**Driverless pallet carrier with roller deck and scanner mast**

**Who needs it**
- High-bay stores that move pallets between roller conveyor stations, on routes shared with people. Drivers are scarce and the trips are repetitive.

**The job**
- Carry one pallet, 1,200 x 1,000 mm, 1,000 kg, load up to 1,500 mm high, long side along the vehicle.
- Take it on or hand it over at either side within 10 s. Hold it if power fails.
- Travel at 1 m/s straight ahead, laden.
- Work 8 hours on a battery that comes out at the side without a crane.

**Limits**
- At most 2,750 mm long, 1,350 mm wide, 2,700 mm high; 1,000 kg empty.
- Turn off an aisle within a swept radius of 2.4 m.
- Keep its grip over floor dips of 7 mm.

**What it must fit**
- Station rollers: tops 613 mm above the floor, level with the deck within 3 mm.
- Stations leave the pallet's middle within 100 mm of the deck's. Its runners lie across the vehicle and are at least 90 mm wide.
- Wall reflectors for laser bearings, 2,370 mm above the floor.
- Charging plates for 48 V, 20 mm high, on the floor.

**Safety**
- Stop for a person ahead before touching them.
- When reversing or at stations, a touch at either end must stop it before anything rigid arrives.
- Routes keep 0.5 m clear at both sides.
- Four emergency stops. Safety functions to performance level d, ISO 13849-1.
- A dead vehicle can be towed.

**Business**
- 40 vehicles a year, a mid-priced product.
- The maker is a welding and machine shop with simple jigs and no budget for steel moulds.

**Design reasoning**

**Three wheels and the last roller**

I place everything from the front of the body: y runs rearward, x across from the centre line.

First comes the number of driven wheels. Two driven wheels amidships would turn the vehicle without a steering drive. But they need two motors, gear cases and brakes, in the space where the battery wants to lie. I take one wheel, driven and steered, at y = 400, and two fixed wheels at y = 1,900, 880 apart.

Three wheels steer well and tip easily. As the pallet leaves, its whole weight can stand on the outer roller, 457 from the middle. That is 239 mm outside the line from drive wheel to rear wheel: 9.81 kN x 0.239 m = 2.34 kN m. The empty vehicle, 830 kg, holds it down with about 8.1 kN x 0.18 m = 1.5 kN m. It would go over.

So two castors stand beside the drive wheel, at x = ±430, on one stiff beam that two springs press down. When the vehicle leans, the lower castor takes both springs: 2,080 N x 0.387 m = 0.8 kN m. That all but balances the pallet, and a stop takes the rest. With the pallet 100 mm too far forward the moment is 2.62 kN m, and the castor carries (2.62 - 1.5) / 0.387 = 2.9 kN, or 295 kg. The lean also moves the tallest load's centre about 34 mm outward, which can bring that to 380 kg unless the station already carries a part. A 350 kg castor with a wheel 40 wide would be 30 kg short. Both castors are therefore a 500 kg type, 140 high, with a wheel 50 wide; four M10 screws hold each one's plate under its arm. That holds while the far rear wheel lifts. The lock that the deck still needs at stations will keep it down: at its empty 1.5 kN it would bring the castor to (1.12 + 1.5 x 0.844) / 0.387 = 6.2 kN, or 630 kg. How much of that is left once the tyres give has to be worked out with the lock, and the castor's size with it.

Rigid castors would lift the drive wheel at every dip. These give at least 8.4 mm before a stop.

**1.5 kW under a low deck**

Laden, the vehicle is 1,830 kg. At 2% rolling resistance it needs 360 N, or 45 N m at a wheel of 250 mm. Accelerating at 0.5 m/s² brings that to 160 N m. A 1.5 kW motor at 2,300 rpm through 30:1 gives 175 N m rated, 350 peak, and 1.0 m/s.

An upright motor above the wheel is the usual compact choice. With brake and encoder it is 244 long, so on the swivel plate at 319 it would reach 563. The deck starts at 532. The motor therefore lies across, behind the wheel, with two spur stages, 21:105 and 20:120, module 1.5. At peak torque the last pinion's teeth see 350 / 0.09 = 3.9 kN, about 320 MPa at the root, which calls for case-hardened 16MnCr5. The aluminium gear case is also one cheek of the fork, so the wheel runs between two 6207 bearings.

Turning the laden wheel on the spot takes about 0.6 x 8.9 kN x 20 mm = 107 N m. The steering drive gives 150 rated and 300 peak, through a slewing ring with 100 teeth. It turns 92.5° each way; switches act at 93° and bolts stop it at 98°. Cables drop through the ring's 80 mm bore from a loose loop 830 long, which spreads the twist.

**A level path for the pallet**

The rollers run lengthwise, nine lines at 114.3 pitch. One 76 x 3 tube over the full 1,890 would be simplest. With 1,000 kg on one line, on three runners, it sags about 10 mm, against the 3 mm that the station allows. Two tubes with a bearing between them sag less than 1 mm, and bend by at most 3.27 kN x 0.455 x 0.473 / 0.928 = 0.76 kN m, or 63 MPa.

That middle bearing needs a beam: mild steel, 30 x 75, screwed to pads on the frame. Even with the whole pallet spread along it, 9,810 x 994 / 8 = 1.2 kN m gives about 80 MPa at the bores. When the vehicle brakes, the pallet pushes the lines lengthwise with about 1 kN. A shoulder and a circlip at each middle bearing take that, and the outer bearings float by 2 mm.

The pitch is nine links of 12.7 chain, so every loop round two 12-tooth sprockets has exactly 30 links. A worm gearmotor drives the middle line and its neighbour, and chains pass the motion on. Its 45 N m at a radius of 38 mm push with 1.18 kN, 12% of the pallet's weight. The worm is meant to hold the deck at rest.

At each side a stop must catch the middle runner. A single finger 160 wide would meet only 25 mm of a 90 mm runner that lies 100 off the middle. I use a comb of seven fingers in 8 mm wear steel, 27 above the rollers when up; such a runner always meets at least 50. A solenoid would need current to hold it up. A crank of 30 throw holds at dead centre without any. Six steel horns on the frame take the blow.

**A steady view at 2,370**

A single pole would stand on the middle of a 5 mm bulkhead. Two 40 x 40 x 3 posts at the corners can pass their moment through ribs into the frame's side tubes. They lean inward above 1,890 to a short top beam, and three studs level the scanner. Its lens is at 2,369. The tallest load ends at 613 + 1,500 = 2,113, so the view to the rear is free.

**Energy and safety**

Four sealed 12 V blocks of 150 Ah store 7.2 kWh. Using 80% over 8 hours allows 720 W. Laden cruising takes about 450 W and the 24 V side at most 223 W. The blocks stand in a tray that rolls out to the left on ten rollers.

The brake's 8 N m become 240 at the wheel, or 1.9 kN, and stop the laden vehicle at 1.05 m/s²: 0.48 m from full speed, 0.65 with delays. Three obstacle sensors look 1.1 m beyond the front bumper.

Backward and at stations I allow 0.15 m/s. A touch then costs 10 mm to close a contact strip, 15 of delay and 11 of braking: 36 mm. The foam stands at least 43 ahead of the front cover and 49 behind the rear one.

**What forty a year allows**

The frame is mostly S235 tube, sawn, drilled in jigs and welded; the sills are 100 x 50 x 4. The slewing ring's seat is faced after its beams are welded on, since welding pulls it. Sheet parts are laser-cut and, where they need it, folded. The gear case is milled from a block, because a casting pattern would not pay. The large covers are vacuum-formed ABS with 3° of draft, and the console is sintered in PA12. Motors, wheels, castors, slewing ring, bearings, chains, drives and sensors are bought.

The frame is welded and painted first, then gets stabiliser, rear wheels and drive unit, the last from below. Electrics, stops and battery follow. The deck is built on a bench and set on 2 mm shims; mast, bumpers and covers come last. For service, one side panel opens the drives and controls, and with an end channel off each roller draws out singly.

**Against the brief**

- Payload 1,000 kg: met by calculation in beam, tubes, drive wheel and rear wheels; the drive wheel carries 8.9 kN of its 14.7, a rear wheel at most about 8.7 of its 10.8. With the whole pallet on one line, that line's middle bearing sees about 6 kN if the runners share alike, close to its static limit of 6.6, and 6.9 if the middle runner takes half. It needs a stronger bearing, or proof that the station carries a part by then. That and the lower castor's load while a pallet leaves are to be tested; with the stabiliser's lock shut, that load may pass the castor's 500 kg.
- Handover: open until the lock is drawn; 957 mm at 0.2 m/s is 4.8 s, and with the stop's strokes about 8 s. The stabiliser's lock has the other 2 s, which is still to be shown.
- Holding without power: met with the stops up, at dead centre. With a stop down only the worm holds, which is to be tested; if it creeps, the deck motor needs a spring brake.
- Speed: met, 1.0 m/s straight ahead.
- Eight hours: to be tested; the margin is thin, and gone once the battery ages. Cruising and the 24 V side take up to 673 W of the 720, before deck, steering and starts; at 80% of its capacity the battery allows 576. The real duty has to be worked out, and larger blocks fitted if it asks for more.
- Battery change: met, rolled out onto a trolley at the left side. The trolley needs the tops of its rollers 166 above the floor and is not drawn yet.
- Size: met, 2,487 long, 1,204 wide over the post stop buttons, 2,433 high.
- Mass: 830 kg is assumed throughout; the pieces as drawn add up to roughly 900, still under 1,000. To be weighed.
- Swept radius: met, 2.11 m about the rear axle.
- Dips of 7 mm: met by travel, 8.4 mm on new tyres; the empty drive wheel should keep about 2.3 kN, to be tested. At a friction of 0.6 that grips with 1.4 kN: enough to drive, but the brake's 1.9 kN would make it slide. The brake's torque or the castors' push has to be set anew.
- Level with stations: met when standing level on new tyres, at 613; what their wear takes of the 3 mm must be made up with shims. Missed on paper with a full pallet forward on the outer roller, which can then sink about 7 mm at the pallet's middle and 11 at its front end. The station should carry the leading half by then; to be tested. The stabiliser needs a lock that holds it still at stations and frees it for travel; its stroke has to fit into the handover's 10 s, and what the tyres still give is to be measured. Stuck shut, it would let a dip lift the only braked wheel, so the safety relay must see it free before travel.
- Runners, reflectors and charging plates: met; the collector's sprung shoes reach down to 10 mm above the floor.
- Stopping for people: met on paper straight ahead and in reverse, to be tested. Missed in curves, where the front stops only once it touches. The bumper's side wings are only 19 thick and have no such stroke, so I rely on the 0.5 m of clear space. That won't protect someone standing in it: each front corner needs a level d safety scanner that watches front and side while the wheel is turned. Their place, behind the bumper's stroke and within the 1,350 of width, their fields and their price have to be worked out.
- Four emergency stops: met, two on the posts and two in the rear cover. Level d: the sensors and monitors are rated for it; for the safety relay, the single brake and the motor's encoder it has still to be calculated, and the whole chain is to be validated.
- Towing: met only straight on and with the drive wheel straight, by four eyes and a hand release for the brake, which must be held. The eyes sit behind the bumpers, so the bumper at that end has to come off first. Tied back, the brake can't stop a runaway. So each vehicle comes with a rigid tow bar, pinned to two eyes, and a cord with a hook and a grip. With the left front panel off, the cord runs straight out from the release lever. A second person walks beside and pulls it, and the brake falls on when they let go; how tiring that is over a whole route is to be tested. A drive wheel that died turned won't follow the bar; whether it can be swung straight by hand against its gears, with the front jacked up, is to be tested; if not, the steering motor needs a hand drive. One that stands straight drags sideways in bends, with about 0.6 x 3.0 = 1.8 kN empty and 0.6 x 8.9 = 5.3 kN laden; whether the towing vehicle manages that is to be tested too.
- Price: not costed; whether it is mid-priced must be known before release, lock and scanners included.

The costliest trade-off is in curves. There the sensors no longer look where the vehicle goes, so it creeps at 0.1 m/s, and a right-angle turn takes about 24 s. The gear case clears the floor by only 23 mm.

The model below still lacks the stabiliser's lock and the corner scanners. Both hold up its release: the scanners protect people, and without the lock the deck can miss its stations. The tow bar, the release cord and the battery trolley are loose gear and not drawn; no vehicle goes out without them.

design.py (build123d, millimetres) builds the pieces and their assembly, and ends with product, the parts list, where each made piece names the folder of its shop programs. Its other words: bodies: what moves as one, the first standing still; joins: how the copies of a body hold; joints: a tree, each at 0 in the pose drawn; stops: copies that meet at the end of a range; loops: pins that close a linkage; couples: gears, screws, belts and cables; rolls: how it runs on the floor; springs: their two ends; cables: drawn only; order: each copy with the way it comes from, and how far; show: about six seconds of the product at work; along: threaded on before the wire is fixed; carries: the load of its use; yearly: how many are made in a year; spec: the ratings, loads, sizes and flows of such a product; drives: what moves each axis; tools: tool points with their payload. Part 1 of 5:

FILE: design.py
"""Laser-guided pallet carrier: roller deck, steered drive wheel and portal mast.

x runs across, y from the front edge of the white side to the rear, z up. It drives toward -y.
"""
import math

from build123d import *


# ---------------------------------------------------------------- sizes
HALF, LENGTH = 575, 2160
SIDES = {"left": -1, "right": 1}

# Welded frame
TUBE, TUBE_TALL, TUBE_WALL = 50, 100, 4
PANEL_T, BULKHEAD_T = 2, 5
FRAME_X = HALF - PANEL_T
SILL_X, INNER_X = FRAME_X - TUBE / 2, FRAME_X - TUBE
FRAME_LOW, FRAME_TOP = 60, 530
SILL_Z, SILL_TOP, LONGERON_Z = FRAME_LOW + TUBE_TALL / 2, FRAME_LOW + TUBE_TALL, FRAME_TOP - TUBE / 2
BAY_END, BAY_WALL_TOP, BEAM_X = 720, 478, 260
PAD_X, PAD_W, PAD_T, PAD_PLAY = 497, 60, 12, 6
GUSSET_X, GUSSET_L = (250, 560), 140
TOW_X, TOW_EYE, TOW_HOLE = 510, (45, 90, 10), 22
STAY_X, VENT = 250, 7
RIB_T, RIB_X, RIB_Z, RIB_DEEP = 8, 524, (180, 610), 40
HAND_HOLE, HAND_HOLE_Z, BAY_HOLE, BAY_HOLE_Z = (280, 100), 335, (380, 180), 350
BAY_CLAMPS = [(x, z) for x in (-420, 420) for z in (120, 420)]  # holes that hold the bay wall on the mill

# Side panels and skirts
SEAM_Y, PANEL_LOW, PANEL_GAP = 1110, 100, 2
PANEL_SCREW_Y = {"front": (110, 600, 1065), "rear": (1155, 1650, 2080)}
PANEL_SCREW_Z = (120, LONGERON_Z)
SKIRT_LOW, SKIRT_T, SKIRT_SCREW_Z = 30, 3, 80
SKIRT_SCREW_Y = [120 + 390 * k for k in range(6)]

# Blue end covers; a row is height above the lower edge, depth and corner radius
COVER_Z, COVER_TOP, COVER_WALL, COVER_GAP, DRAFT = 177, 645, 3.5, 2.5, 3
COVER_ROWS = {"front": [(-60, 110, 100), (100, 106, 96), (240, 96, 84), (360, 78, 66), (480, 50, 42)], "rear": [(-60, 68, 44), (480, 68, 44)]}
COVER_EDGE = {"front": 26, "rear": 34}
WINDOW_X, WINDOW_Z, WINDOW_W, WINDOW_H = (-335, 0, 335), 267, 86, 36
REAR_STOP_X, REAR_STOP_Z = 400, 515
WELL_MOUTH, WELL_FLOOR, WELL_DEEP, WELL_ROUND = 100, 64, 30, 8  # wells keep the rear stop buttons behind the bumper's stroke
CLEAT_T, CLEAT_LEG, CLEAT_L, CLEAT_SCREW_X, CLEAT_SCREW_Z = 3, 24, 220, 548, (230, 410)
SHELF_T, SHELF_HALF, SHELF_DEEP, SHELF_SCREW_X, SHELF_SCREW_Z = 3, 410, 95, (-380, -130, 130, 380), 220
OBSTACLE = (80, 54, 32)
OBSTACLE_Y = -74

# Bumpers: depth, crown, corner radius and length of the wings
BUMPER_LOW, BUMPER_LIP, BUMPER_TOP, BUMPER_X = 28, 160, 175, 595
BUMPER = {"front": (192, 58, 120, 70), "rear": (135, 15, 85, 45)}
CARRIER = {"front": (60, 52), "rear": (50, 42)}  # depth and bend radius
CARRIER_T, CARRIER_LOW, WING_SCREW_Z, WING_SCREW_IN, WING_RECESS = 3, 45, (85, 135), 20, 17
RIBBON_T, RIBBON_W, RIBBON_Z, RIBBON_END = 3, 20, (70, 140), 34  # the contact strips lie in the foam at two levels, and end short of the wing's screws
RIBBON_IN = BUMPER_X - FRAME_X - CARRIER_T  # from the bumper's outline to their backs
FORMER_GAP, FORMER_END, LEAD_HOLE = 16, 32, 12

# Roller deck
DECK_Y, DECK_HALF, DECK_LOW, DECK_RAIL, DECK_TOP = 1110, 1050, 532, 603, 646
DECK_T, END_W, RAIL, RAIL_WALL = 4, 105, 30, 2
DECK_X, WEB = HALF - DECK_T, DECK_HALF - END_W
END_MID = DECK_HALF - 50
CHAIN_PITCH, CHAIN_ROLLER, CHAIN_INSIDE, CHAIN_WIDE, CHAIN_HIGH = 12.7, 8.51, 7.75, 16, 11.8  # ISO 606 08B-1
SPROCKET_TEETH, SPROCKET_OD, SPROCKET_T, CHAIN_Y = 12, 54, 7.2, 25.6
ROLLERS, ROLLER_PITCH, ROLLER_Z, ROLLER_D, ROLLER_WALL = 9, 9 * CHAIN_PITCH, 575, 76.1, 3
ROLLER_X = [(k - ROLLERS // 2) * ROLLER_PITCH for k in range(ROLLERS)]
ROLLER_PLUG, ROLLER_FROM, ROLLER_GAP, ROLLER_FLOAT = 69.7, 47, 10, 2
ROLLER_END, RAIL_END_T, RAIL_AT = WEB - ROLLER_GAP, 12, (DECK_X - RAIL / 2, DECK_RAIL - RAIL / 2)
SPINE_T, SPINE_TOP, SPINE_HALF, SPINE_STEP, SPINE_FOOT = 30, 607, 509, 486, 25
STRIP_HALF, STRIP_W, STRIP_T, STRIP_DROP, STRIP_SLOT = 508, 80, 2, 66, 38
STRIP_SCREW_X = [k * ROLLER_PITCH for k in (-3.5, -1.5, 1.5, 3.5)]
GUIDE_HALF, GUIDE_T, GUIDE_H, GUIDE_Z, GUIDE_FLARE = 560, 15, 22, 627, 15
GUIDE_SLOT_X = [(k - ROLLERS / 2) * ROLLER_PITCH for k in range(ROLLERS + 1)]
GUIDE_SLOT, GUIDE_SINK, GUIDE_PLAY, GUIDE_COLLAR = (38, 13), 5, (14, 9.2), 1
DECK_MOTOR_X, DECK_MOTOR_Z = ROLLER_PITCH / 2, ROLLER_Z - ROLLER_PITCH * math.sin(math.radians(60))
PAN_T, PAN_X, PAN_Y, PAN_LIP, PAN_SLOT = 2, 470, 985, 16, 37
PAN_SCREW_X, PAN_SCREW_Y = (-300, 300), (8, 970)
HANGER_T, HANGER_Y, HANGER_SCREW_X, WORM_BOLT = 6, -45, (-74, -40, 154, 188), 30
HANGER_R, HANGER_LEG, HANGER_HOLE, CHAIN_TAKE_UP, OUTBOARD_Y = 8, 22, 44, 6, 56  # the last is the face that the shaft's outboard bearing stands on

# Sensor housings on the deck's corners
POD, POD_X, POD_ROUND = (88, 84, 52), 529, 30
POD_POCKET, POD_POCKET_X = (54, 56, 38), -5
POD_EYE, POD_LINK, POD_SCREWS = (-4, 25), (12, 27), [(33, -30), (33, 30)]
ACCESS_X, ACCESS_D = 506, 40

# The deck shaft's outboard bearing: an oval flanged unit UCFL204
OUTBOARD_A = 113  # length of the flange
OUTBOARD_W = 60  # width of the flange
OUTBOARD_E = 90  # bolt spacing
OUTBOARD_HOLE = 12  # bolt hole
OUTBOARD_G = 12  # flange thickness
OUTBOARD_HUB = 25.5  # height of the housing
OUTBOARD_I = 15  # height of the bearing's middle
OUTBOARD_BORE = 20  # shaft diameter
OUTBOARD_SEAT = 47  # ball seat of the insert
OUTBOARD_B = 31  # inner ring's length
OUTBOARD_SHORT = 12.7  # inner ring from the middle to its short end
OUTBOARD_BO = 17  # insert's outer ring width
OUTBOARD_RIM = 28.2  # inner ring's outside
OUTBOARD_GRUB = 6  # two grub screws, 120 degrees apart
OUTBOARD_KEY = 3  # hexagon key for them
OUTBOARD_END = 4.8  # grub screws from the long end

# Load stops: combs with gaps of 40. The middle runner of a pallet 1200 long, 90 wide or more, meets 50 of finger wherever the pallet lies between the guides
STOP_X, STOP_T, STOP_TOP = 515, 8, 640
FINGERS = sorted([(0, 160)] + [(side * y, 60) for side in (-1, 1) for y in (150, 250, 350)])  # place from the deck's middle, and width
STOP_Y, STOP_W, COMB_Z, COMB_NOTCH, BLADE_LOW, FLAG, FLAG_WINDOW = 1000, 100, (545, 600), (33, 594), 360, 12, (20, 68)
HORN_Y, HORN_T, HORN_PLAY, HORN_NECK, HORN_FOOT = (-350, -200, -45, 45, 200, 350), 10, 1, 538, (563, 568)
THROW, CRANK_Z, CRANK_X, CRANK_T, CRANK_R, CRANK_TIP = 30, 435, 490, 20, 16, 9
GIB_X, GIB_Y, GIB_W, GIB_SCREW_Y, GIB_SCREW_Z, GIB_END = 482, 40, 27, 59, (345, 460), 22
STOP_PLATE_T, STOP_PLATE_Z, STOP_PCD, STOP_BAR = 6, (292, 495), 44, (16, 25)
STOP_SENSORS = [(0, BLADE_LOW + FLAG / 2 - drop) for drop in (0, 2 * THROW)]  # the blade's flag stands before one when it is up, before the other when it is down

# Drive and steering unit; along the axle, sizes are taken from the middle of the wheel
STEER_Y, STEER_RANGE, WHEEL_R, WHEEL_W, WHEEL_RIM = 400, 92.5, 125, 80, 220
SWIVEL_LOW, SWIVEL_T, PLATE_T = 300, 19, 20
SWIVEL_TOP = SWIVEL_LOW + SWIVEL_T
RING_H, RING_STEP, RING_SPLIT, RING_BORE = 30, 6, 170, 80
RING_PILOTS, RING_PCDS, RING_SINK, STEER_PILOT = (100, 180), (125, 210), 3, 60
DRIVE_PLATE_Z = SWIVEL_TOP + RING_STEP + RING_H
DRIVE_PLATE, BEAM_Z = (570, 290), DRIVE_PLATE_Z + PLATE_T + TUBE_TALL / 2
STEER_MODULE, RING_TEETH, STEER_TEETH, STEER_PCD, STEER_FLANGE = 2.5, 100, 20, 100, (90, 10)
STEER_X = -STEER_MODULE * (RING_TEETH + STEER_TEETH) / 2
LIMIT_R, LIMIT_SWITCH, LIMIT_BOLT = 195, 95.5, 102.5  # the screw head on the swivel trips a switch at 93 degrees and meets a bolt at 98
LIMIT_WASHERS = 2  # they lift that screw's head, a solid hexagon, to the switches and the bolts
TAB = (40, 70, 8)  # it holds the safety switch, which sees that screw head only within 2.5 degrees of straight ahead
LOOM = [(8, -27, 8), (8, -16, 22), (6, 5, 26), (6, 23, 14), (8, -5, -14), (6, 14, -20), (4, 31, 2)]  # the cables in the slewing ring: diameter, x, y
LOOM_Y, LOOM_Z, LOOM_CLAMP, LOOM_SCREW_X, BRIDGE = 565, 470, (96, 20, 30), 40, (40, 8)
LOOP_X, LOOP_Y = -150, (525, 190)  # their loose loop: how far it lies aside, and where it starts and turns back
MODULE, MOTOR_TEETH, LAY_TEETH, PINION_TEETH, AXLE_TEETH, BACKLASH = 1.5, 21, 105, 20, 120, 0.1
LAY_Y = MODULE * (PINION_TEETH + AXLE_TEETH) / 2
MOTOR_Y = LAY_Y + MODULE * (MOTOR_TEETH + LAY_TEETH) / 2
CASE_IN, CASE_SEAT, CASE_FLOOR, CASE_OUT, CASE_LID_T, END_FLOAT = 46, 58, 75, 129, 20, 0.5
GASKET_T, GASKET_FITTED = 0.5, 0.4
FORK_TOP, FORK_IN, FORK_OUT, FORK_HALF, FORK_EAR = SWIVEL_LOW - WHEEL_R, -47, -67, 52, (108, 30)
CASE_ROOMS = [(0, 94.5), (LAY_Y, 83.5), (MOTOR_Y, 30)]
CASE_BELLY = [(-112, -102, 50), (190, -102, 40), (270, -68, 15), (270, 68, 15)]
CASE_SCREWS = [(-80, -78), (60, -95.5), (175, -85), (252, -30), (252, 30), (175, 85), (60, 103), (-80, 78), (-103, 0)]
CASE_DOWELS = [(-97, 50), (215, -62)]
OIL_PLUGS, BREATHER, PLUG_RING_T = [(0, -88), (0, -50)], (0, 80), 1  # drain and level plug; 0.3 l of gear oil ISO VG 220 go in by the breather's hole
CASE_HANG_X, CASE_HANG_Y, CASE_PIN_Y = 88, (-65, -5, 65, 125), (-35, 95)
FORK_HANG_Y, FORK_PIN_Y, DRAW_DOWEL_L = (-96, -66, 66, 96), (-81, 81), 40
MOTOR_PCD, MOTOR_PILOT, MOTOR_SINK, PINION_HOLE = 145, 110, 6, 50  # 130 square servo flange
BRAKE_LEVER = 125  # it leans forward, clear of the wheel's way off its axle
BRAKE_SWITCH, BRAKE_SWITCH_AT = (20, 18, 28), (32, 58, -156)
PILOT_L, MOTOR_RING = 4, (105, 2.5)  # the O-ring under the motor's pilot is squeezed by a fifth
SEAL_D, RELIEF = 62, {6204: 41, 6207: 63}  # shaft seal 40 x 62; bores that clear the inner rings
BORE_CAP = (40, 7, 1.5)  # sealing cap 40 x 7 and its wall; until it goes in, the press's anvil reaches the layshaft and its inner ring through that bore
SWIVEL_OUTLINE = [(-195, -50, 20), (-95, -110, 20), (103, -110, 20), (103, 150, 20), (30, 215, 20), (-30, 215, 20), (-95, 110, 20), (-195, 50, 20)]
SWIVEL_CLAMPS, FORK_CLAMPS = [(-110, -75), (-110, 75), (30, -92), (20, 150)], [(x, y) for x in (-25, 25) for y in (60, 140)]  # holes that hold the plates on the mill
BEARINGS = {6204: (20, 47, 14, 28.6), 6207: (35, 72, 17, 46.8)}  # ISO 15: bore, outside, width, over the inner ring
KEYS = {"5x5x16": (5, 5, 16, 3), "6x6x16": (6, 6, 16, 3.5), "6x6x25": (6, 6, 25, 3.5), "10x8x36": (10, 8, 36, 5), "12x8x56": (12, 8, 56, 5)}  # DIN 6885 A, with the depth in the shaft
CIRCLIPS = {14: (1, 13.4, 2.1), 20: (1.2, 19, 2.6), 35: (1.5, 33, 3.9)}  # DIN 471: thickness, groove, width
BORE_CLIP, BORE_GROOVE = (1.75, 4.4, 6.4, 2.5), (49.5, 1.85)  # DIN 472 47 x 1.75: thickness, width, over a lug, its eye; the groove's diameter and width

# Rear wheels
WHEELBASE, TRACK, SPACER_L, CHEEK_T, CHEEK_TOP = 1500, 880, 10, 10, 190
REAR_Y, CHEEK_IN = STEER_Y + WHEELBASE, WHEEL_W / 2 + SPACER_L

# Stabiliser: two castors on one sprung beam. When the vehicle leans, the lower castor takes both springs, and then meets its stop.
# Long arms and soft springs keep its push at 2080 N ahead and 2400 N backward; the empty vehicle's drive wheel keeps 3040 and 2640 N, less 33 and 48 N for each mm of dip
PIVOT_Y, PIVOT_Z, PIVOT_PIN, PIVOT_BUSH, LUG_X, LUG_FOOT, LUG_NOSE = 40, 185, (12, 16), (12, 16, 12), 489, 80, 20
STABILISER_Y, STABILISER_END_T = 65, 12
STABILISER_HALF = LUG_X - PIVOT_PIN[1] / 2 - STABILISER_END_T
CASTOR_X, CASTOR_Y, CASTOR_H, CASTOR_R, CASTOR_W, CASTOR_TRAIL, CASTOR_PLATE = 430, 460, 140, 50, 50, 30, (110, 140, 8)
CASTOR_SCREWS = [(x, y) for x in (-38, 38) for y in (-52.5, 52.5)]
ARM_W, ARM_T, ARM_END, ARM_HOLE, ARM_PLAY, BRACKET = 100, 20, 610, 24, 12, 40
SPRING_Y, SPRING_WIRE, SPRING_D, SPRING_COILS, SPRING_FREE, SPRING_FITTED = 580, 6, 50, 12, 190, 128  # 13 N/mm, 800 N as fitted; the nuts on its stud set it 10 either way
SPRING_STUD, SPRING_STUD_IN = 270, 24
BRACKET_TOP = CASTOR_H - ARM_PLAY

# Turned pieces as steps (diameter, from, to); seats of bearings are k6, slip fits 0.02 under
DRIVE_AXLE = [(34.98, -73, -68.6), (33, -68.6, FORK_OUT), (35.01, FORK_OUT, -50), (34.98, -50, -39.5), (39.98, -39.5, 40), (48, 40, 45), (40, 45, CASE_SEAT),
              (35.01, CASE_SEAT, CASE_FLOOR), (34.98, CASE_FLOOR, 123), (33, 123, 124.6), (34.9, 124.6, 128)]
LAYSHAFT = [(20.01, 61, CASE_FLOOR), (22, CASE_FLOOR, 94), (26, 94, 97), (MODULE * (PINION_TEETH + 2), 97, 125), (25, 125, 129.5), (20.01, 129.5, 143.5)]
AXLE_GEAR = [(48, CASE_FLOOR, 98), (MODULE * (AXLE_TEETH + 2), 98, 123)]
LAY_GEAR = [(32, CASE_FLOOR, 78), (MODULE * (LAY_TEETH + 2), 78, 94)]
AXLE_GEAR_BORE, LAY_GEAR_BORE = 34.95, 21.97  # 0.03 under their ground seats; the gears go on warm, and the fit carries the reversing torque
MOTOR_PINION = [(MODULE * (MOTOR_TEETH + 2), 76, 95)]
STEER_PINION = [(STEER_MODULE * (STEER_TEETH + 2), 22, 50)]
AXLE_KEYS, LAY_KEY, ROLLER_KEY = [("12x8x56", 0), ("10x8x36", 99)], 85, 33
REAR_AXLE = [(45, -CHEEK_IN - CHEEK_T - 12, -WHEEL_W / 2), (34.98, -WHEEL_W / 2, CHEEK_IN + 4), (32.7, CHEEK_IN + 4, CHEEK_IN + 8), (35, CHEEK_IN + 8, CHEEK_IN + 21)]
AXLE_FLATS, FLATS_L, SPACER_D, SPACER_BORE, HUB_SCREW = 36, 9, 45, 35.1, 36
ROLLER_HUB = [(30, 8, CHAIN_Y - SPROCKET_T / 2), (SPROCKET_OD, CHAIN_Y - SPROCKET_T / 2, CHAIN_Y + SPROCKET_T / 2), (34, CHAIN_Y + SPROCKET_T / 2, 43), (76, 43, ROLLER_FROM), (ROLLER_PLUG, ROLLER_FROM, 62)]
ROLLER_CUP, ROLLER_CUP_BORE = [(ROLLER_PLUG, -22, -4), (76, -4, 0)], [(41, -22, -14), (46.99, -14, 0)]
ROLLER_PIN, PIN_FLATS = [(19.98, -18, ROLLER_FLOAT), (27, ROLLER_FLOAT, ROLLER_GAP)], 24
ROLLER_SHAFT = [(19.98, -55, -7), (20.01, -7, 7), (19.98, 7, 55)]
SPRING_GUIDE, SPRING_CAP = [(20, 0, ARM_T + 2 * ARM_PLAY), (34, ARM_T + 2 * ARM_PLAY, 90)], [(34, -40, 0), (SPRING_D + 3, 0, 10)]
EDGE, TIGHT, BEARING_FIT = 0.5, 0.02, 0.01  # lead-in; how much a seat is under a dowel or bush, and under a bearing (over it, if that floats)

# Mast
POST, POST_WALL, POST_X, POST_Y, POST_KNEE, POST_LEAN, POST_BEND, POST_END = 40, 3, 555, 37, 1890, 20, 160, 2266
BAR, BAR_WALL, BAR_Z = 30, 2, 1540
TOP_BEAM_H, TOP_BEAM_Z, TABLE_D, TABLE_T = 20, 2252, 160, 6
POST_STOP_Z, MARKER_Z, MARKER, MARKER_SCREW = 720, 1985, (22, 116, 8), 48
SOCKET_Z = 590
BARRELS = {**dict.fromkeys(("Proximity switch", "Straight-ahead switch"), (12, 42, 12, 8)), "Photocell": (12, 26, 16, 2), "Optical link": (18, 25, 22, 2), "Mast socket": (20, 6, 24, 22)}  # thread and its length, head and its length
FOOT_T, FOOT_W, FOOT_SCREWS, FOOT_DOWEL, FOOT_PLAY = 12, 120, [(x, z) for x in (466, 504) for z in (550, 596)], (485, 573), 6
LEVEL_Z, LEVEL_T, LEVEL_D, STUD_R, STUD_ANGLES, SCANNER_PCD = 2280, 12, 134, 56, (90, 220, 320), 80
SCANNER_D, SCANNER_SPLIT, SCANNER_TOP, CAP_D, CAP_TOP = 130, 2345, 2393, 44, 2433
BOW_FOOT, BOW_LOW, BOW_TOP, BOW_OUT, BOW_IN, BOW_CORNER, BOW_NOOK, BOW_EDGE, BOW_WALL = 2051, 2245, 2297, 30, 24, 62, 45, 14, 3
BOW_THIN, BOW_DEEP, BOW_SEAM, HUB_R, HUB_NECK, HUB_TOP = 27.5, 42.5, 1, 88, 62, 2309
BOW_SCREW_X, BOW_SCREW_Z, BOW_CABLE = 250, 2070, (-140, 14)

# Lid, console, signal column and aerial
LID_T, LID_HALF, LID_DEEP, LID_LIP, LID_SCREW_X, LID_SCREW_Z = 2, 533, 59, 14, (-400, -150, 150, 400), 626
COLUMN_X, AERIAL_X, LID_MID = -327, -90, 30
COLUMN = {"pole": [(14, 14, 65)], "sounder": [(56, 65, 150), (50, 150, 167)], "lamp": [(54, 167, 215)]}
AERIAL = [(16, -12, 0), (30, 0, 12), (14, 12, 40), (7, 40, 89)]
CONSOLE_X, CONSOLE_W, CONSOLE_H, CONSOLE_FOOT, CONSOLE_HEAD = 219, 318, 142, (-40, 58), (-20, 44)  # its back ends ahead of the deck, which lifts out past it
CONSOLE_SCREWS = [(x, y) for x in (-120, 120) for y in (15, 45)]
FACE, FACE_SCREWS = (288, 122, 2), [(x, y) for x in (-120, 120) for y in (-54, 54)]
DISPLAY_X, DISPLAY, DISPLAY_CUT = -42, (186, 100, 5), (160, 86)
DISPLAY_SCREWS = [(DISPLAY_X + x, y) for x in (-87, 87) for y in (-40, 40)]
BUTTONS = {"White": [(72, 30)], "Green": [(96, 30)], "Red": [(120, 30)], "Blue": [(72, 0)], "Black": [(96, 0), (120, 0)]}
KEY_SWITCH = (96, -30)

# Battery and electrics
BLOCK, BLOCK_PITCH, BATTERY_Y, BEARER = (170, 483, 240), 170, 1470, 240
BLOCK_X = [(k - 1.5) * BLOCK_PITCH for k in range(4)]
TRAY_T, TRAY_HALF, TRAY_SIDE, TRAY_HIGH, TRAY_PLAY, TRAY_Z = 3, 390, 248, 100, 2, SILL_TOP + 6
TRAY_RAIL, TRAY_RAIL_X, TRAY_FLARE = (4, 40), (-520, 395), (45, 15)
SUPPORT, SUPPORT_HUB, SUPPORT_X = (50, 18), (16, 20), [215 * k - 490 for k in range(5)]  # the rollers under the tray
SUPPORT_Z = TRAY_Z - SUPPORT[0] / 2
TRAY_STOP, TRAY_STOP_Z, TRAY_CATCH, TRAY_OUT = (50, 25, 80), 52, 33, 420  # drawn out so far, the pack's middle is still 70 inside the last roller
TRAY_STOP_Y = TRAY_SIDE + TRAY_PLAY + TRAY_RAIL[0] + TRAY_STOP[1] / 2
TRAY_END_T, TRAY_END_HIGH, TRAY_EAR, GRIP, GRIP_AT, DRAW_HOLE = 6, 135, (285, 38, 70), (120, 32), (120, 100), 22
STRAP_T, STRAP_W, STRAP_X, STRAP_SCREW_X = 3, 60, 345.5, 368
CHOCK, CHOCK_X, FOAM_PAD, FOAM_FITTED = (40, 400, 12), 362, (60, 50, 6), 4
DUCT, DUCT_WALL, DUCT_L, DUCT_X, BAY_DUCT_Y = 40, 2, 500, (500, SILL_X), 400  # power on the bearers, signals on the sill
LANE, LANE_Z, LANE_JOG, RISER_Y = 9, SILL_TOP + 9.5, 54, 780  # a duct has four layers of four lanes; the cables step aside for the upright, and rise behind the bay wall
CHARGE_X, CHARGE_POLES, CHARGE_SCREWS, CHARGE_PLUG_Y = 250, (-40, 40), (-85, 85), 42  # the floor plate, 20 high, passes under the bumpers and between the wheels
CHARGE_BLOCK, CHARGE_EARS, SHOE, SHOE_OUT, SHOE_RAMP, SHOE_TRAVEL = (130, 110, 32), (200, 40, 10), (25, 90), 18, (30, 14), 15
EARTH_X, EARTH_Z = -200, 110
CROSS_Y, MOUNT_X, MOUNT = (BAY_END + BULKHEAD_T + TUBE / 2, DECK_Y), (-400, 0, 400), 20
FLOOR_T, FLOOR_HALF = 2, 470  # the bay floor, on which the cables lie
RACK_T, RACK_X, RACK_Z, RACK_ARCH, RACK_EDGE, RACK_HOLE = 3, 400, (207, 477), 264, 11, 8  # the electrical plate stands behind the right rear panel, and is cut away over the wheel
MOUNT_Y, MOUNT_Z, RACK_POST_LOW = (DECK_Y + (TUBE + BAR) / 2, BATTERY_Y + BEARER + (TUBE + BAR) / 2, LENGTH - BULKHEAD_T - BAR / 2), (280, 460), 90
EAR, EAR_T = 14, 4
UNITS = {  # size, place (y, z) on the electrical plate, and plugs in a row and rows
    "Traction drive": ((150, 170, 70), (1515, 388), (9, 1)), "Steering drive": ((90, 130, 55), (1360, 408), (5, 1)), "Deck drive": ((90, 130, 55), (1235, 408), (3, 1)),
    "Contactor": ((60, 85, 55), (1345, 254), (3, 1)), "Second contactor": ((60, 85, 55), (1445, 254), (3, 1)), "Charge contactor": ((60, 85, 55), (1550, 254), (3, 1)),
    "Branch fuses": ((54, 40, 36), (1220, 305), (3, 1)), "Control fuse": ((50, 28, 30), (1250, 254), (2, 1)), "Converter": ((90, 150, 45), (1670, 398), (5, 1)),
    "Controller": ((220, 150, 55), (1885, 398), (11, 1)), "Radio": ((90, 70, 30), (2072, 415), (2, 1)), "Safety relay": ((162, 45, 60), (1965, 292), (9, 1)),
    "Stop breaker": ((50, 40, 45), (1815, 292), (1, 1))}
FLOOR_UNITS = {"Battery plug": ((70, 55, 26), (-415, 1065), (3, 2)), "Main fuse": ((80, 32, 36), (-410, 880), (3, 1))}  # likewise (x, y), at the left end of the bay floor
PLUG, FIN_PITCH = 10, 12
BOARD, BOARD_AT, BOARD_LIFT = (130, 90, 1.6), (1671, 268), 10
BOARD_PLUGS = {"supply": (-44, -35), "signals": (0, -35), "left": (-33, 35), "enable": (-12, 35), "brake": (18, 35), "right": (33, 35), "breaker": (58, 18)}
BOARD_HOLES = [(x, y) for x in (-60, 60) for y in (-40, 40)]
JUNCTION, JUNCTION_Z, JUNCTION_X = (260, 60, 34), {"front": 500, "rear": 440}, [24 * k - 108 for k in range(10)]
ISOLATOR, ISOLATOR_AT, ISOLATOR_X, ISOLATOR_HOLE = (55, 55, 30), (830, 215), (-18, 0, 18), 54
MONITOR, MONITOR_AT, MONITOR_X = (44, 44, 28), (-455, 305), (-10, 10)

PITCH = {3: 0.5, 4: 0.7, 5: 0.8, 6: 1, 8: 1.25, 10: 1.5, 12: 1.75}
CLEAR = {3: 3.4, 4: 4.5, 5: 5.5, 6: 6.6, 8: 9, 10: 11, 12: 13.5}
CAP_HEADS = {3: (5.5, 2.5), 4: (7, 3), 5: (8.5, 4), 6: (10, 5), 8: (13, 6), 10: (16, 8), 12: (18, 10)}  # ISO 4762: head, key
BUTTON_HEADS = {4: (7.6, 2.2, 2.5), 5: (9.5, 2.75, 3), 6: (10.5, 3.3, 4), 8: (14, 4.4, 5)}  # ISO 7380: head, height, key
HEX_HEADS = {12: (18, 7.5)}  # ISO 4017: across flats, height
WASHERS = {6: (6.4, 12, 1.6), 8: (8.4, 16, 1.6), 10: (10.5, 20, 2), 12: (13, 24, 2.5)}  # ISO 7089: bore, outside, thickness
WASHER_T = WASHERS[8][2]
HEX_NUTS = {8: (13, 6.8), 10: (16, 8.4), 12: (18, 10.8)}  # ISO 4032: across flats, thickness
RIVET_NUTS, RIVET_SINK = {4: (6, 8.7, 4.5), 5: (7, 12.3, 5.5), 6: (9, 13.5, 6.5), 8: (11, 15.5, 8)}, 1  # countersunk: hole, length once set, thread
PAINT_ROOM = {"Sensor shelf": 0.1}  # its nuts' holes are drilled so much wider, as they are painted with it

RIGHT, LEFT, BACK, AHEAD, UP, DOWN = (1, 0, 0), (-1, 0, 0), (0, 1, 0), (0, -1, 0), (0, 0, 1), (0, 0, -1)
STANDING, HANGING = (Align.CENTER, Align.CENTER, Align.MIN), (Align.CENTER, Align.CENTER, Align.MAX)
LEAN = math.tan(math.radians(DRAFT))


# ---------------------------------------------------------------- features that many pieces share
def at(x=0, y=0, z=0, way=UP, across=None, turn=0):
    """A place whose z axis points along way."""
    across = across or (BACK if abs(way[0]) > 0.9 else RIGHT)
    return Plane((x, y, z), x_dir=across, z_dir=way).location * Rot(0, 0, turn)


def circle_of(diameter, count, start=0, centre=(0, 0)):
    return [polar(diameter / 2, start + 360 * k / count, centre) for k in range(count)]


def polar(radius, angle, centre=(0, 0)):
    return centre[0] + radius * math.cos(math.radians(angle)), centre[1] + radius * math.sin(math.radians(angle))


def on(points, z):
    return [(x, y, z) for x, y in points]


def drill(points, way, diameter, depth):
    """Holes into the face that looks along way."""
    with Locations(*[at(*point, way) for point in points]):
        Cylinder(diameter / 2, depth, align=HANGING, mode=Mode.SUBTRACT)


def slots(points, way, wide, play, depth, turn=0):
    """Slots into the face that looks along way; their length is turned from that face's x."""
    with BuildSketch() as slot:
        SlotCenterToCenter(play, wide, rotation=turn)
    extrude([at(*point, way) * slot.sketch.face() for point in points], amount=-depth, mode=Mode.SUBTRACT)


def tap(points, way, size, depth):
    """Blind threads, drilled three pitches deeper."""
    drill(points, way, size, depth)
    drill(points, way, round(size - PITCH[size], 1), depth + 3 * PITCH[size])


def rod(diameter, z0, z1, mode=Mode.ADD):
    with Locations((0, 0, min(z0, z1))):
        Cylinder(diameter / 2, abs(z1 - z0), align=STANDING, mode=mode)


def brick(xs, ys, zs, mode=Mode.ADD):
    with Locations((min(xs), min(ys), min(zs))):
        Box(abs(xs[1] - xs[0]), abs(ys[1] - ys[0]), abs(zs[1] - zs[0]), align=Align.MIN, mode=mode)


def rounded(corners):
    """A sketch through corners (x, y) or (x, y, radius)."""
    with BuildSketch() as shape:
        Polygon(*[corner[:2] for corner in corners], align=None)
        for x, y, *radius in corners:
            if radius:
                fillet(shape.vertices().sort_by_distance((x, y, 0))[0], radius[0])
    return shape.sketch if shape.sketch.face().normal_at().Z > 0 else Sketch([-shape.sketch.face()])


def strip(middle, thickness, radius):
    """The section of a bent sheet along its middle line, with this inside radius."""
    points = [Vector(point) for point in middle]
    ways = [(b - a).normalized() for a, b in zip(points, points[1:])]
    faces = []
    for side in (1, -1):
        corners = []
        for point, a, b in zip(points, ways[:1] + ways, ways + ways[-1:]):
            corner = point + Vector(-a.Y - b.Y, a.X + b.X) * (side * thickness / 2 / (1 + a.dot(b)))
            bend = a.cross(b).Z * side
            corners.append((corner.X, corner.Y) + (() if abs(bend) < 1e-9 else (radius + thickness * (bend < 0),)))
        faces.append(corners)
    return rounded(faces[0] + faces[1][::-1])


def hollow(wide, high, wall):
    """The section of a cold-formed tube."""
    with BuildSketch() as section:
        RectangleRounded(wide, high, 2 * wall)
        RectangleRounded(wide - 2 * wall, high - 2 * wall, wall, mode=Mode.SUBTRACT)
    return section.sketch


def across_y(y):
    """The plane at y on which a sketch reads (x, z); it is extruded toward -y."""
    return Plane.XZ.offset(-y)


def stepped(steps, way=1, teeth=None):
    """The outline (r, z) of turned steps, with the open corners chamfered; way -1 for a bore. Grooves and the step with teeth stay square."""
    points = []
    for k, (diameter, start, end) in enumerate(steps):
        r = diameter / 2
        for z, other, inward in ((start, k - 1, 1), (end, k + 1, -1)):
            drop = way * (r - steps[other][0] / 2) if 0 <= other < len(steps) else 9
            groove = 0 < other < len(steps) - 1 and steps[other][0] < min(steps[other - 1][0], steps[other + 1][0])
            points += [(r - way * EDGE, z), (r, z + inward * EDGE)][::inward] if drop > 1 and not groove and k != teeth else [(r, z)]
    return points


def turned(steps, bores=(), teeth=None):
    """Half the section of a turned piece, to be revolved about z."""
    inside = stepped(bores, -1) if bores else [(0, steps[0][1]), (0, steps[-1][2])]
    return Plane.XZ * rounded(stepped(steps, 1, teeth) + inside[::-1])


def seat(diameter, mouth, floor):
    """Half the section of a bored seat along z, with a lead-in at its mouth."""
    r, way = diameter / 2, math.copysign(1, floor - mouth)
    return Plane.XZ * rounded([(0, mouth), (r + EDGE, mouth), (r, mouth + way * EDGE), (r, floor), (0, floor)])


def counterbore(point, diameter, mouth, floor):
    """Cuts such a seat at a point (x, y)."""
    revolve(Pos(*point) * seat(diameter, mouth, floor), Axis((*point, 0), UP), mode=Mode.SUBTRACT)


def bearing_seat(number, point, mouth, floor, fit=-BEARING_FIT):
    counterbore(point, BEARINGS[number][1] + fit, mouth, floor)


def through(diameter, steps):
    return [(diameter, steps[0][1], steps[-1][2])]


def key_seat(size, shaft, z):
    """A keyway on the +x side of a shaft along z."""
    wide, _, long, deep = KEYS[size]
    with BuildSketch() as slot:
        SlotOverall(long, wide, rotation=90)
    extrude(at(shaft / 2 - deep, 0, z, RIGHT) * slot.sketch, amount=deep + 1, mode=Mode.SUBTRACT)


def key_top(size, bore):
    _, high, _, deep = KEYS[size]
    return bore / 2 - deep + high + 0.3


def key_slot(size, bore, z0, z1):
    """A keyway on the +x side of a bore along z."""
    brick((0, key_top(size, bore)), (-KEYS[size][0] / 2, KEYS[size][0] / 2), (z0, z1), Mode.SUBTRACT)


def toothed(module, teeth):
    """The outline of a 20 degree involute gear that has a tooth on +x."""
    pitch, pressure = module * teeth / 2, math.radians(20)
    base, root, tip = pitch * math.cos(pressure), pitch - 1.25 * module, pitch + module
    start, step = max(base, root), 360 / teeth

    def flank(radius, side, k):
        angle = math.acos(base / max(radius, base))
        half = (math.pi * module - 2 * BACKLASH) / (4 * pitch) - math.tan(angle) + angle + math.tan(pressure) - pressure
        return polar(radius, k * step + side * math.degrees(half))

    edges = []
    for k in range(teeth):
        for side in (-1, 1):
            edges.append(Edge.make_three_point_arc(*[flank(radius, side, k) for radius in (start, (start + tip) / 2, tip)]))
            if start > root:
                edges.append(Edge.make_line(flank(root, side, k), flank(start, side, k)))
        edges.append(Edge.make_three_point_arc(flank(tip, -1, k), polar(tip, k * step), flank(tip, 1, k)))
        edges.append(Edge.make_line(flank(root, 1, k), flank(root, -1, k + 1)))
    return Face(Wire(edges))


def chain_gaps():
    """The gaps of a sprocket to ISO 606, one of them on +x."""
    pitch_r = CHAIN_PITCH / 2 / math.sin(math.pi / SPROCKET_TEETH)
    seat, spread = 0.505 * CHAIN_ROLLER, 70 - 45 / SPROCKET_TEETH
    end = polar(seat, 180 - spread, (pitch_r, 0))
    tip = polar(5.5, 90 - spread, end)
    with BuildSketch() as gap:
        with BuildLine():
            ThreePointArc(end, (pitch_r - seat, 0), (end[0], -end[1]))
            Polyline(end, tip, (tip[0], -tip[1]), (end[0], -end[1]))
        make_face()
    return Sketch([Rot(0, 0, 360 * k / SPROCKET_TEETH) * gap.face() for k in range(SPROCKET_TEETH)])


def leg_x(z, out=0):
    """Where the leaning part of the right post passes the height z, out from its middle."""
    return POST_X - (z - POST_KNEE) * math.tan(math.radians(POST_LEAN)) + out / math.cos(math.radians(POST_LEAN))


def ears(size):
    """The screw holes of a boxed unit."""
    return [(x * (size[0] + EAR) / 2, y) for x in (-1, 1) for y in ((-size[1] / 2 + 15, size[1] / 2 - 15) if size[1] > 140 else (0,))]


def unit_place(name):
    if name in FLOOR_UNITS:
        return Pos(*FLOOR_UNITS[name][1], SILL_TOP + FLOOR_T)
    return at(RACK_X + RACK_T, *UNITS[name][1], RIGHT)


def top_plugs(name):
    """Where the plugs of a unit stand on its face; a long unit has them below its fins."""
    (wide, long, high), _, (count, rows) = (UNITS | FLOOR_UNITS)[name]
    return [(wide * ((k + 0.5) / count - 0.5), long * (row / 2 - 0.25) if rows > 1 or long > 100 else 0, high) for row in range(rows) for k in range(count)]


# ---------------------------------------------------------------- threads in thin walls
def wing_screw_y(end):
    return BUMPER[end][3] - WING_SCREW_IN


def unit_screws(units):
    return [(x + dx, y + dy) for size, (x, y), _ in units.values() for dx, dy in ears(size)]


def on_leg(z, out=POST / 2):
    """A place on the outer face of the right post's leaning part; its y runs up the post."""
    way = (math.cos(math.radians(POST_LEAN)), 0, math.sin(math.radians(POST_LEAN)))
    return at(leg_x(z), 0, z, way) * Pos(0, 0, out)


def nuts(size, points, way):
    return [(size, at(*point, way)) for point in points]


def sill_nuts(side):
    face, out = side * TUBE / 2, (side, 0, 0)
    return [*nuts(6, [(face, y, PANEL_SCREW_Z[0] - SILL_Z) for y in sum(PANEL_SCREW_Y.values(), ())], out), *nuts(6, [(face, y, SKIRT_SCREW_Z - SILL_Z) for y in SKIRT_SCREW_Y], out),
            *nuts(8, [(face, y, z - SILL_Z) for y in (wing_screw_y("front"), LENGTH - wing_screw_y("rear")) for z in WING_SCREW_Z], out)]


def bearer_nuts(inward):
    return nuts(5, [(DUCT_X[0], 0, TUBE_TALL / 2)], UP) + nuts(8, [(x, inward * TUBE / 2, SUPPORT_Z - SILL_Z) for x in SUPPORT_X], (0, inward, 0))


SHELF_TOP = WINDOW_Z - OBSTACLE[2] / 2
NUTS = {  # the rivet nuts of each piece: thread and place
    "Left sill": sill_nuts(-1),
    "Right sill": sill_nuts(1) + nuts(5, [(0, BATTERY_Y + y, TUBE_TALL / 2) for y in (-BEARER, BEARER)], UP),
    "Longeron": nuts(6, [(TUBE / 2, y, 0) for y in sum(PANEL_SCREW_Y.values(), ())], RIGHT),
    "Cross member": nuts(6, [(x, 0, TUBE_TALL / 2) for x in MOUNT_X], UP),
    "Front bearer": bearer_nuts(1),
    "Rear bearer": bearer_nuts(-1) + nuts(8, [(CHARGE_X + x, 0, -TUBE_TALL / 2) for x in CHARGE_SCREWS], DOWN) + nuts(6, [(EARTH_X, TUBE / 2, EARTH_Z - SILL_Z)], BACK),
    "Drive beam": nuts(5, [(0, BAY_DUCT_Y + y, TUBE_TALL / 2) for y in (-BEARER, BEARER)], UP),
    "Deck channel": nuts(6, [(x, WEB, GUIDE_Z) for x in GUIDE_SLOT_X], AHEAD) + nuts(5, [(side * (POD_X + x), END_MID + y, DECK_TOP) for side in (-1, 1) for x, y in POD_SCREWS], UP),
    "Post": [(4, on_leg(MARKER_Z) * Pos(0, y)) for y in (-MARKER_SCREW, MARKER_SCREW)] + [(4, at(leg_x(BOW_SCREW_Z), side * POST / 2, BOW_SCREW_Z, (0, side, 0))) for side in (-1, 1)],
    "Top beam": [(4, at(x, side * POST / 2, 0, (0, side, 0))) for side in (-1, 1) for x in (-BOW_SCREW_X, BOW_SCREW_X)],
    "Cover cleat": nuts(6, [(CLEAT_SCREW_X, 0, z - sum(CLEAT_SCREW_Z) / 2) for z in CLEAT_SCREW_Z], BACK),
    "Sensor shelf": nuts(5, [(x + dx, OBSTACLE_Y, SHELF_TOP) for x in WINDOW_X for dx, _ in ears(OBSTACLE)], UP),
    "Rack post": nuts(6, [(BAR / 2, 0, z) for z in MOUNT_Z], RIGHT),
    "Bay floor": nuts(5, on(unit_screws(FLOOR_UNITS), FLOOR_T), UP),
    "Electrical plate": nuts(5, on(unit_screws(UNITS), RACK_T), UP)}


def nut_seat(piece, size):
    """The diameters of a rivet nut's hole and of its countersink."""
    return RIVET_NUTS[size][0] + PAINT_ROOM.get(piece, 0), RIVET_NUTS[size][0] + 2 * RIVET_SINK


def nut_holes(piece):
    for size, place in NUTS[piece]:
        hole, sink = nut_seat(piece, size)
        with Locations(place):
            CounterSinkHole(hole / 2, sink / 2, TUBE_WALL + 1, counter_sink_angle=90)


# ---------------------------------------------------------------- frame
def sill(piece):
    with BuildPart() as tube:
        extrude(across_y(LENGTH - BULKHEAD_T) * hollow(TUBE, TUBE_TALL, TUBE_WALL), amount=LENGTH - 2 * BULKHEAD_T)
        nut_holes(piece)
    return tube.part


def make_left_sill():
    return sill("Left sill")


def make_right_sill():
    return sill("Right sill")


def make_longeron():
    with BuildPart() as tube:
        extrude(across_y(LENGTH - BULKHEAD_T) * hollow(TUBE, TUBE, TUBE_WALL), amount=LENGTH - 2 * BULKHEAD_T)
        nut_holes("Longeron")
    return tube.part


def short_tube(length):
    with BuildPart() as tube:
        extrude(hollow(TUBE, TUBE, TUBE_WALL), amount=length)
        drill([(0, TUBE / 2, length / 2)], BACK, VENT, TUBE_WALL)
    return tube.part


def make_upright():
    return short_tube(FRAME_TOP - TUBE - SILL_TOP)


def make_front_stay():
    return short_tube(CARRIER["front"][0])


def make_rear_stay():
    return short_tube(CARRIER["rear"][0])


def make_cross_member():
    with BuildPart() as tube:
        extrude(Plane.YZ * hollow(TUBE, TUBE_TALL, TUBE_WALL), amount=INNER_X, both=True)
        nut_holes("Cross member")
    return tube.part


def battery_bearer(piece):
    with BuildPart() as tube:
        extrude(Plane.YZ * hollow(TUBE, TUBE_TALL, TUBE_WALL), amount=INNER_X, both=True)
        nut_holes(piece)
    return tube.part


def make_front_bearer():
    return battery_bearer("Front bearer")


def make_rear_bearer():
    return battery_bearer("Rear bearer")


def rail_bend(side):
    y, (mouth, end), (long, out) = TRAY_SIDE + TRAY_PLAY + TRAY_RAIL[0] / 2, TRAY_RAIL_X, TRAY_FLARE
    return [(mouth, side * (y + out)), (mouth + long, side * y), (end, side * y)]


def battery_rail(side):
    """It stands on its bearer and guides the tray's side; its mouth is flared. y is taken from the middle of the battery."""
    thick, high = TRAY_RAIL
    with BuildPart() as rail:
        extrude(strip(rail_bend(side), thick, thick), amount=high)
    return rail.part


def make_front_rail():
    return battery_rail(-1)


def make_rear_rail():
    return battery_rail(1)


def make_tray_stop():
    """The tray's ear is screwed to its end. A second screw reaches through it into the tray's slot, and is backed off to let the tray right out."""
    thick = TRAY_STOP[1]
    with BuildPart() as block:
        Box(*TRAY_STOP, align=(Align.MIN, Align.CENTER, Align.CENTER))
        tap([(0, 0, 0)], LEFT, 8, 16)
        drill([(TRAY_CATCH, thick / 2, 0)], BACK, 12, thick)
    return block.part


def make_drive_beam():
    with BuildPart() as tube:
        extrude(across_y(BAY_END) * hollow(TUBE, TUBE_TALL, TUBE_WALL), amount=BAY_END - BULKHEAD_T)
        nut_holes("Drive beam")
    return tube.part


GUSSET_Z = BEAM_Z + TUBE_TALL / 2
GUSSET_T = FRAME_TOP - TUBE - GUSSET_Z


def make_bay_gusset():
    """It is lapped on a drive beam and under a longeron, and takes traction and braking to the frame in its own plane."""
    with BuildPart() as gusset:
        with BuildSketch():
            Rectangle(GUSSET_X[1] - GUSSET_X[0], GUSSET_L)
        extrude(amount=GUSSET_T)
    return gusset.part


def make_tow_eye():
    """It stands on a bulkhead behind the bumper; the four also take slings."""
    out, foot, thick = TOW_EYE
    with BuildPart() as eye:
        extrude(Plane.YZ * rounded([(0, -foot / 2), (0, foot / 2), (-out, foot / 4, 15), (-out, -foot / 4, 15)]), amount=thick / 2, both=True)
        drill([(thick / 2, -TOW_HOLE, 0)], RIGHT, TOW_HOLE, thick)
    return eye.part


def bulkhead(end):
    """Its outer face lies on y = 0 and looks toward -y."""
    top = DECK_TOP - 2 * LID_T if end == "front" else FRAME_TOP
    with BuildPart() as plate:
        with BuildSketch(across_y(BULKHEAD_T)):
            with Locations((0, (FRAME_LOW + top) / 2)):
                Rectangle(2 * FRAME_X, top - FRAME_LOW)
            with Locations((0, HAND_HOLE_Z)):  # hand hole, and the way of the cables
                RectangleRounded(*HAND_HOLE, 25, mode=Mode.SUBTRACT)
        extrude(amount=BULKHEAD_T)
        drill([(x, 0, z) for x in (-CLEAT_SCREW_X, CLEAT_SCREW_X) for z in CLEAT_SCREW_Z], AHEAD, CLEAR[6], BULKHEAD_T)
        drill([(x, 0, JUNCTION_Z[end]) for x, _ in ears(JUNCTION)], AHEAD, 5, BULKHEAD_T)
        drill([(MONITOR_AT[0] + x, 0, MONITOR_AT[1]) for x, _ in ears(MONITOR)], AHEAD, 5, BULKHEAD_T)
        if end == "front":  # the right dowel places the mast; the slots take up what the weldments are out
            slots([(side * x, 0, z) for side in (-1, 1) for x, z in FOOT_SCREWS], AHEAD, CLEAR[10], FOOT_PLAY, BULKHEAD_T)
            slots([(-FOOT_DOWEL[0], 0, FOOT_DOWEL[1])], AHEAD, 8.2, FOOT_PLAY, BULKHEAD_T)
            drill([(FOOT_DOWEL[0], 0, FOOT_DOWEL[1])], AHEAD, 8.1, BULKHEAD_T)
            drill([(x, 0, LID_SCREW_Z) for x in LID_SCREW_X], AHEAD, 5, BULKHEAD_T)
            drill([(x, 0, SHELF_SCREW_Z) for x in SHELF_SCREW_X], AHEAD, 5, BULKHEAD_T)
    return plate.part


def make_front_bulkhead():
    return bulkhead("front")


def make_rear_bulkhead():
    return bulkhead("rear")

def make_bay_wall():
    half = [(INNER_X, FRAME_LOW), (INNER_X, FRAME_TOP - 8), (500, FRAME_TOP - 8, 10), (440, BAY_WALL_TOP, 10)]
    with BuildPart() as plate:
        with BuildSketch(across_y(BULKHEAD_T)):
            add(rounded(half + [(-x, *rest) for x, *rest in half[::-1]]))
            with Locations((0, BAY_HOLE_Z)):  # the way of the cables
                RectangleRounded(*BAY_HOLE, 30, mode=Mode.SUBTRACT)
        extrude(amount=BULKHEAD_T)
        drill([(x, 0, z) for x, z in BAY_CLAMPS], AHEAD, CLEAR[6], BULKHEAD_T)
    return plate.part


def limit_points(angle):
    return [polar(LIMIT_R, 90 + side * angle) for side in (-1, 1)]


def make_drive_plate():
    """Its underside, the seat of the slewing ring, is faced once the drive beams are welded on."""
    with BuildPart() as plate:
        with BuildSketch():
            RectangleRounded(*DRIVE_PLATE, 10)
        extrude(amount=PLATE_T)
        counterbore((0, 0), RING_PILOTS[1], 0, PLATE_T)
        drill(on(circle_of(RING_PCDS[1], 8, 22.5), PLATE_T), UP, CLEAR[10], PLATE_T)
        drill(on(limit_points(LIMIT_SWITCH) + limit_points(LIMIT_BOLT), PLATE_T), UP, 12, PLATE_T)
    return plate.part


def make_switch_tab():
    """It stands out from the drive plate's rear edge, flush with its top; y is taken from the steering axis."""
    (wide, long, thick), edge = TAB, DRIVE_PLATE[1] / 2
    with BuildPart() as tab:
        brick((-wide / 2, wide / 2), (edge, edge + long), (-thick, 0))
        drill([(0, LIMIT_R, 0)], UP, 12, thick)
    return tab.part


def wheel_cheek(hole):
    """The axle passes through its origin."""
    start, end = BATTERY_Y + BEARER + TUBE / 2 - REAR_Y, LENGTH - BULKHEAD_T - REAR_Y
    low, high = FRAME_LOW - WHEEL_R, CHEEK_TOP - WHEEL_R
    with BuildPart() as cheek:
        extrude(Plane.YZ * rounded([(start, low), (end, low), (end, high), (start + 60, high, 30), (start, SILL_TOP - WHEEL_R)]), amount=CHEEK_T / 2, both=True)
        drill([(CHEEK_T / 2, 0, 0)], RIGHT, hole, CHEEK_T)
    return cheek.part


def make_inner_cheek():
    """The axle's thick end floats in it, so the gap between the welded cheeks needn't be exact."""
    return wheel_cheek(REAR_AXLE[0][0] + 0.3)


def make_outer_cheek():
    return wheel_cheek(BEARINGS[6207][0] + 0.3)


def make_mast_rib():
    """It leads the mast's moment from the bulkhead into longeron and sill."""
    low, top = RIB_Z
    with BuildPart() as rib:
        outline = rounded([(0, low), (0, top), (-RIB_DEEP / 2, top, 5), (-RIB_DEEP, FRAME_TOP + 15, 20), (-RIB_DEEP, FRAME_TOP - TUBE - 10, 20), (-12, low, 5)])
        extrude(Plane.YZ * outline, amount=RIB_T / 2, both=True)
    return rib.part


def make_stop_bar():
    """It stands between sill and longeron and holds a load stop's guide."""
    with BuildPart() as bar:
        Box(*STOP_BAR, FRAME_TOP - TUBE - SILL_TOP, align=STANDING)
        drill([(STOP_BAR[0] / 2, 0, z - SILL_TOP) for z in GIB_SCREW_Z], RIGHT, 8, STOP_BAR[0])
    return bar.part


def make_stop_horn():
    """It stands on a longeron behind the blade's comb, and takes the pallet's blow."""
    face, (heel, step), top = STOP_X + STOP_T / 2 + HORN_PLAY, HORN_FOOT, COMB_Z[1]
    with BuildPart() as horn:
        outline = rounded([(face, FRAME_TOP), (heel, FRAME_TOP), (heel, step, 10), (HORN_NECK, step, 4), (HORN_NECK, top, 5), (face, top, 3)])
        extrude(Plane.XZ * outline, amount=HORN_T / 2, both=True)
    return horn.part


def make_cable_bridge():
    with BuildPart() as bar:
        Box(2 * BEAM_X - TUBE, *BRIDGE, align=HANGING)
        drill([(x, 0, 0) for x in (-LOOM_SCREW_X, LOOM_SCREW_X)], UP, 5, BRIDGE[1])
    return bar.part


def make_switch_plate():
    """It runs from the bay wall to a stop bar of the right side, and holds the isolator behind the side panel."""
    y, z = ISOLATOR_AT
    with BuildPart() as plate:
        brick((-BULKHEAD_T, 0), (BAY_END + BULKHEAD_T, STOP_Y - GIB_SCREW_Y + STOP_BAR[1] / 4), (z - 35, z + 35))
        drill([(0, y + dy, z) for dy, _ in ears(ISOLATOR)], RIGHT, 5, BULKHEAD_T)
    return plate.part


def make_deck_pad():
    with BuildPart() as pad:
        edge = INNER_X - PAD_X
        extrude(Plane.XY.offset(-PAD_T) * rounded([(edge, -PAD_W / 2), (edge, PAD_W / 2), (-22, PAD_W / 2, 10), (-22, -PAD_W / 2, 10)]), amount=PAD_T)
        drill([(0, 0, 0)], UP, 12, PAD_T)
    return pad.part


def make_deck_shim():
    with BuildPart() as shim:
        with BuildSketch():
            RectangleRounded(40, 50, 5)
            Circle(CLEAR[12] / 2, mode=Mode.SUBTRACT)
        extrude(amount=DECK_LOW - FRAME_TOP)
    return shim.part


# ---------------------------------------------------------------- rear wheels
def make_rear_axle():
    """Its tip has the M35 x 1.5 thread of a KM7 locknut."""
    with BuildPart() as axle:
        revolve(turned(REAR_AXLE), Axis.Z)
        for side in (-1, 1):
            brick((side * AXLE_FLATS / 2, side * 30), (-30, 30), (REAR_AXLE[0][1], REAR_AXLE[0][1] + FLATS_L), Mode.SUBTRACT)
    return axle.part


def sleeve_steps(length):
    return [(SPACER_D, 0, length)], [(SPACER_BORE, 0, length)]


def make_wheel_spacer():
    with BuildPart() as spacer:
        revolve(turned(*sleeve_steps(SPACER_L)), Axis.Z)
    return spacer.part


def make_wheel_sleeve():
    with BuildPart() as sleeve:
        revolve(turned(*sleeve_steps(WHEEL_W - 2 * BEARINGS[6207][2])), Axis.Z)
    return sleeve.part


# ---------------------------------------------------------------- stabiliser
def make_stabiliser_lug():
    """It stands on the front bulkhead; the pivot passes through its origin."""
    foot, (_, bush, thick) = BULKHEAD_T - PIVOT_Y, PIVOT_BUSH
    with BuildPart() as lug:
        extrude(Plane.YZ * rounded([(foot, -LUG_FOOT), (LUG_NOSE, -LUG_NOSE, 15), (LUG_NOSE, LUG_NOSE, 15), (foot, LUG_FOOT)]), amount=thick / 2, both=True)
        drill([(thick / 2, 0, 0)], RIGHT, bush - TIGHT, thick)
    return lug.part


def make_stabiliser_beam():
    with BuildPart() as tube:
        extrude(Plane.YZ * hollow(TUBE_TALL, TUBE, TUBE_WALL), amount=STABILISER_HALF, both=True)
        drill([(0, 0, -TUBE / 2)], DOWN, VENT, TUBE_WALL)
    return tube.part


def make_stabiliser_end():
    with BuildPart() as plate:
        with BuildSketch(Plane.YZ):
            RectangleRounded(TUBE_TALL, TUBE, 2 * TUBE_WALL)
        extrude(amount=STABILISER_END_T / 2, both=True)
        drill([(STABILISER_END_T / 2, PIVOT_Y - STABILISER_Y, 0)], RIGHT, 10, STABILISER_END_T)
    return plate.part


def make_castor_arm():
    """The castor swivels about its z axis."""
    with BuildPart() as arm:
        brick((-ARM_W / 2, ARM_W / 2), (STABILISER_Y - TUBE_TALL / 2 - CASTOR_Y, ARM_END - CASTOR_Y), (0, ARM_T))
        drill(on(CASTOR_SCREWS, ARM_T), UP, 10, ARM_T)
        drill([(0, SPRING_Y - CASTOR_Y, ARM_T)], UP, ARM_HOLE, ARM_T)
    return arm.part


def make_spring_bracket():
    """It stands out from a sill and holds the spring's stud and guide; the arm drops onto it when the vehicle is lifted."""
    with BuildPart() as bracket:
        brick((-BRACKET / 2, INNER_X - CASTOR_X), (-BRACKET / 2, BRACKET / 2), (-BRACKET, 0))
        tap([(0, 0, 0)], UP, 12, 28)
    return bracket.part


def make_spring_guide():
    """It centres the spring's foot, and its shoulder stops the arm."""
    with BuildPart() as guide:
        revolve(turned(SPRING_GUIDE), Axis.Z)
        rod(CLEAR[12], 0, SPRING_GUIDE[-1][2], Mode.SUBTRACT)
    return guide.part


def make_spring_cap():
    """It seats the spring's top; a nut and a locknut on the stud set the preload."""
    with BuildPart() as cap:
        revolve(turned(SPRING_CAP), Axis.Z)
        rod(CLEAR[12], SPRING_CAP[0][1], SPRING_CAP[-1][2], Mode.SUBTRACT)
    return cap.part


def make_castor_spring():
    return make_ring(SPRING_D - 2 * SPRING_WIRE, SPRING_D, SPRING_FITTED)


# ---------------------------------------------------------------- drive unit (z along the axle, x to the rear, y up)
def case_room():
    """The room of the gears: their three circles and the tangents to them."""
    with BuildSketch() as room:
        for x, radius in CASE_ROOMS:
            with Locations((x, 0)):
                Circle(radius)
        for (x0, r0), (x1, r1) in zip(CASE_ROOMS, CASE_ROOMS[1:]):
            angle = math.degrees(math.acos((r0 - r1) / (x1 - x0)))
            Polygon(polar(r0, -angle, (x0, 0)), polar(r1, -angle, (x1, 0)), polar(r1, angle, (x1, 0)), polar(r0, angle, (x0, 0)), align=None)
    return room.sketch


def case_outline():
    return rounded(CASE_BELLY + [(160, FORK_TOP, 8), (CASE_BELLY[0][0], FORK_TOP, 8)])
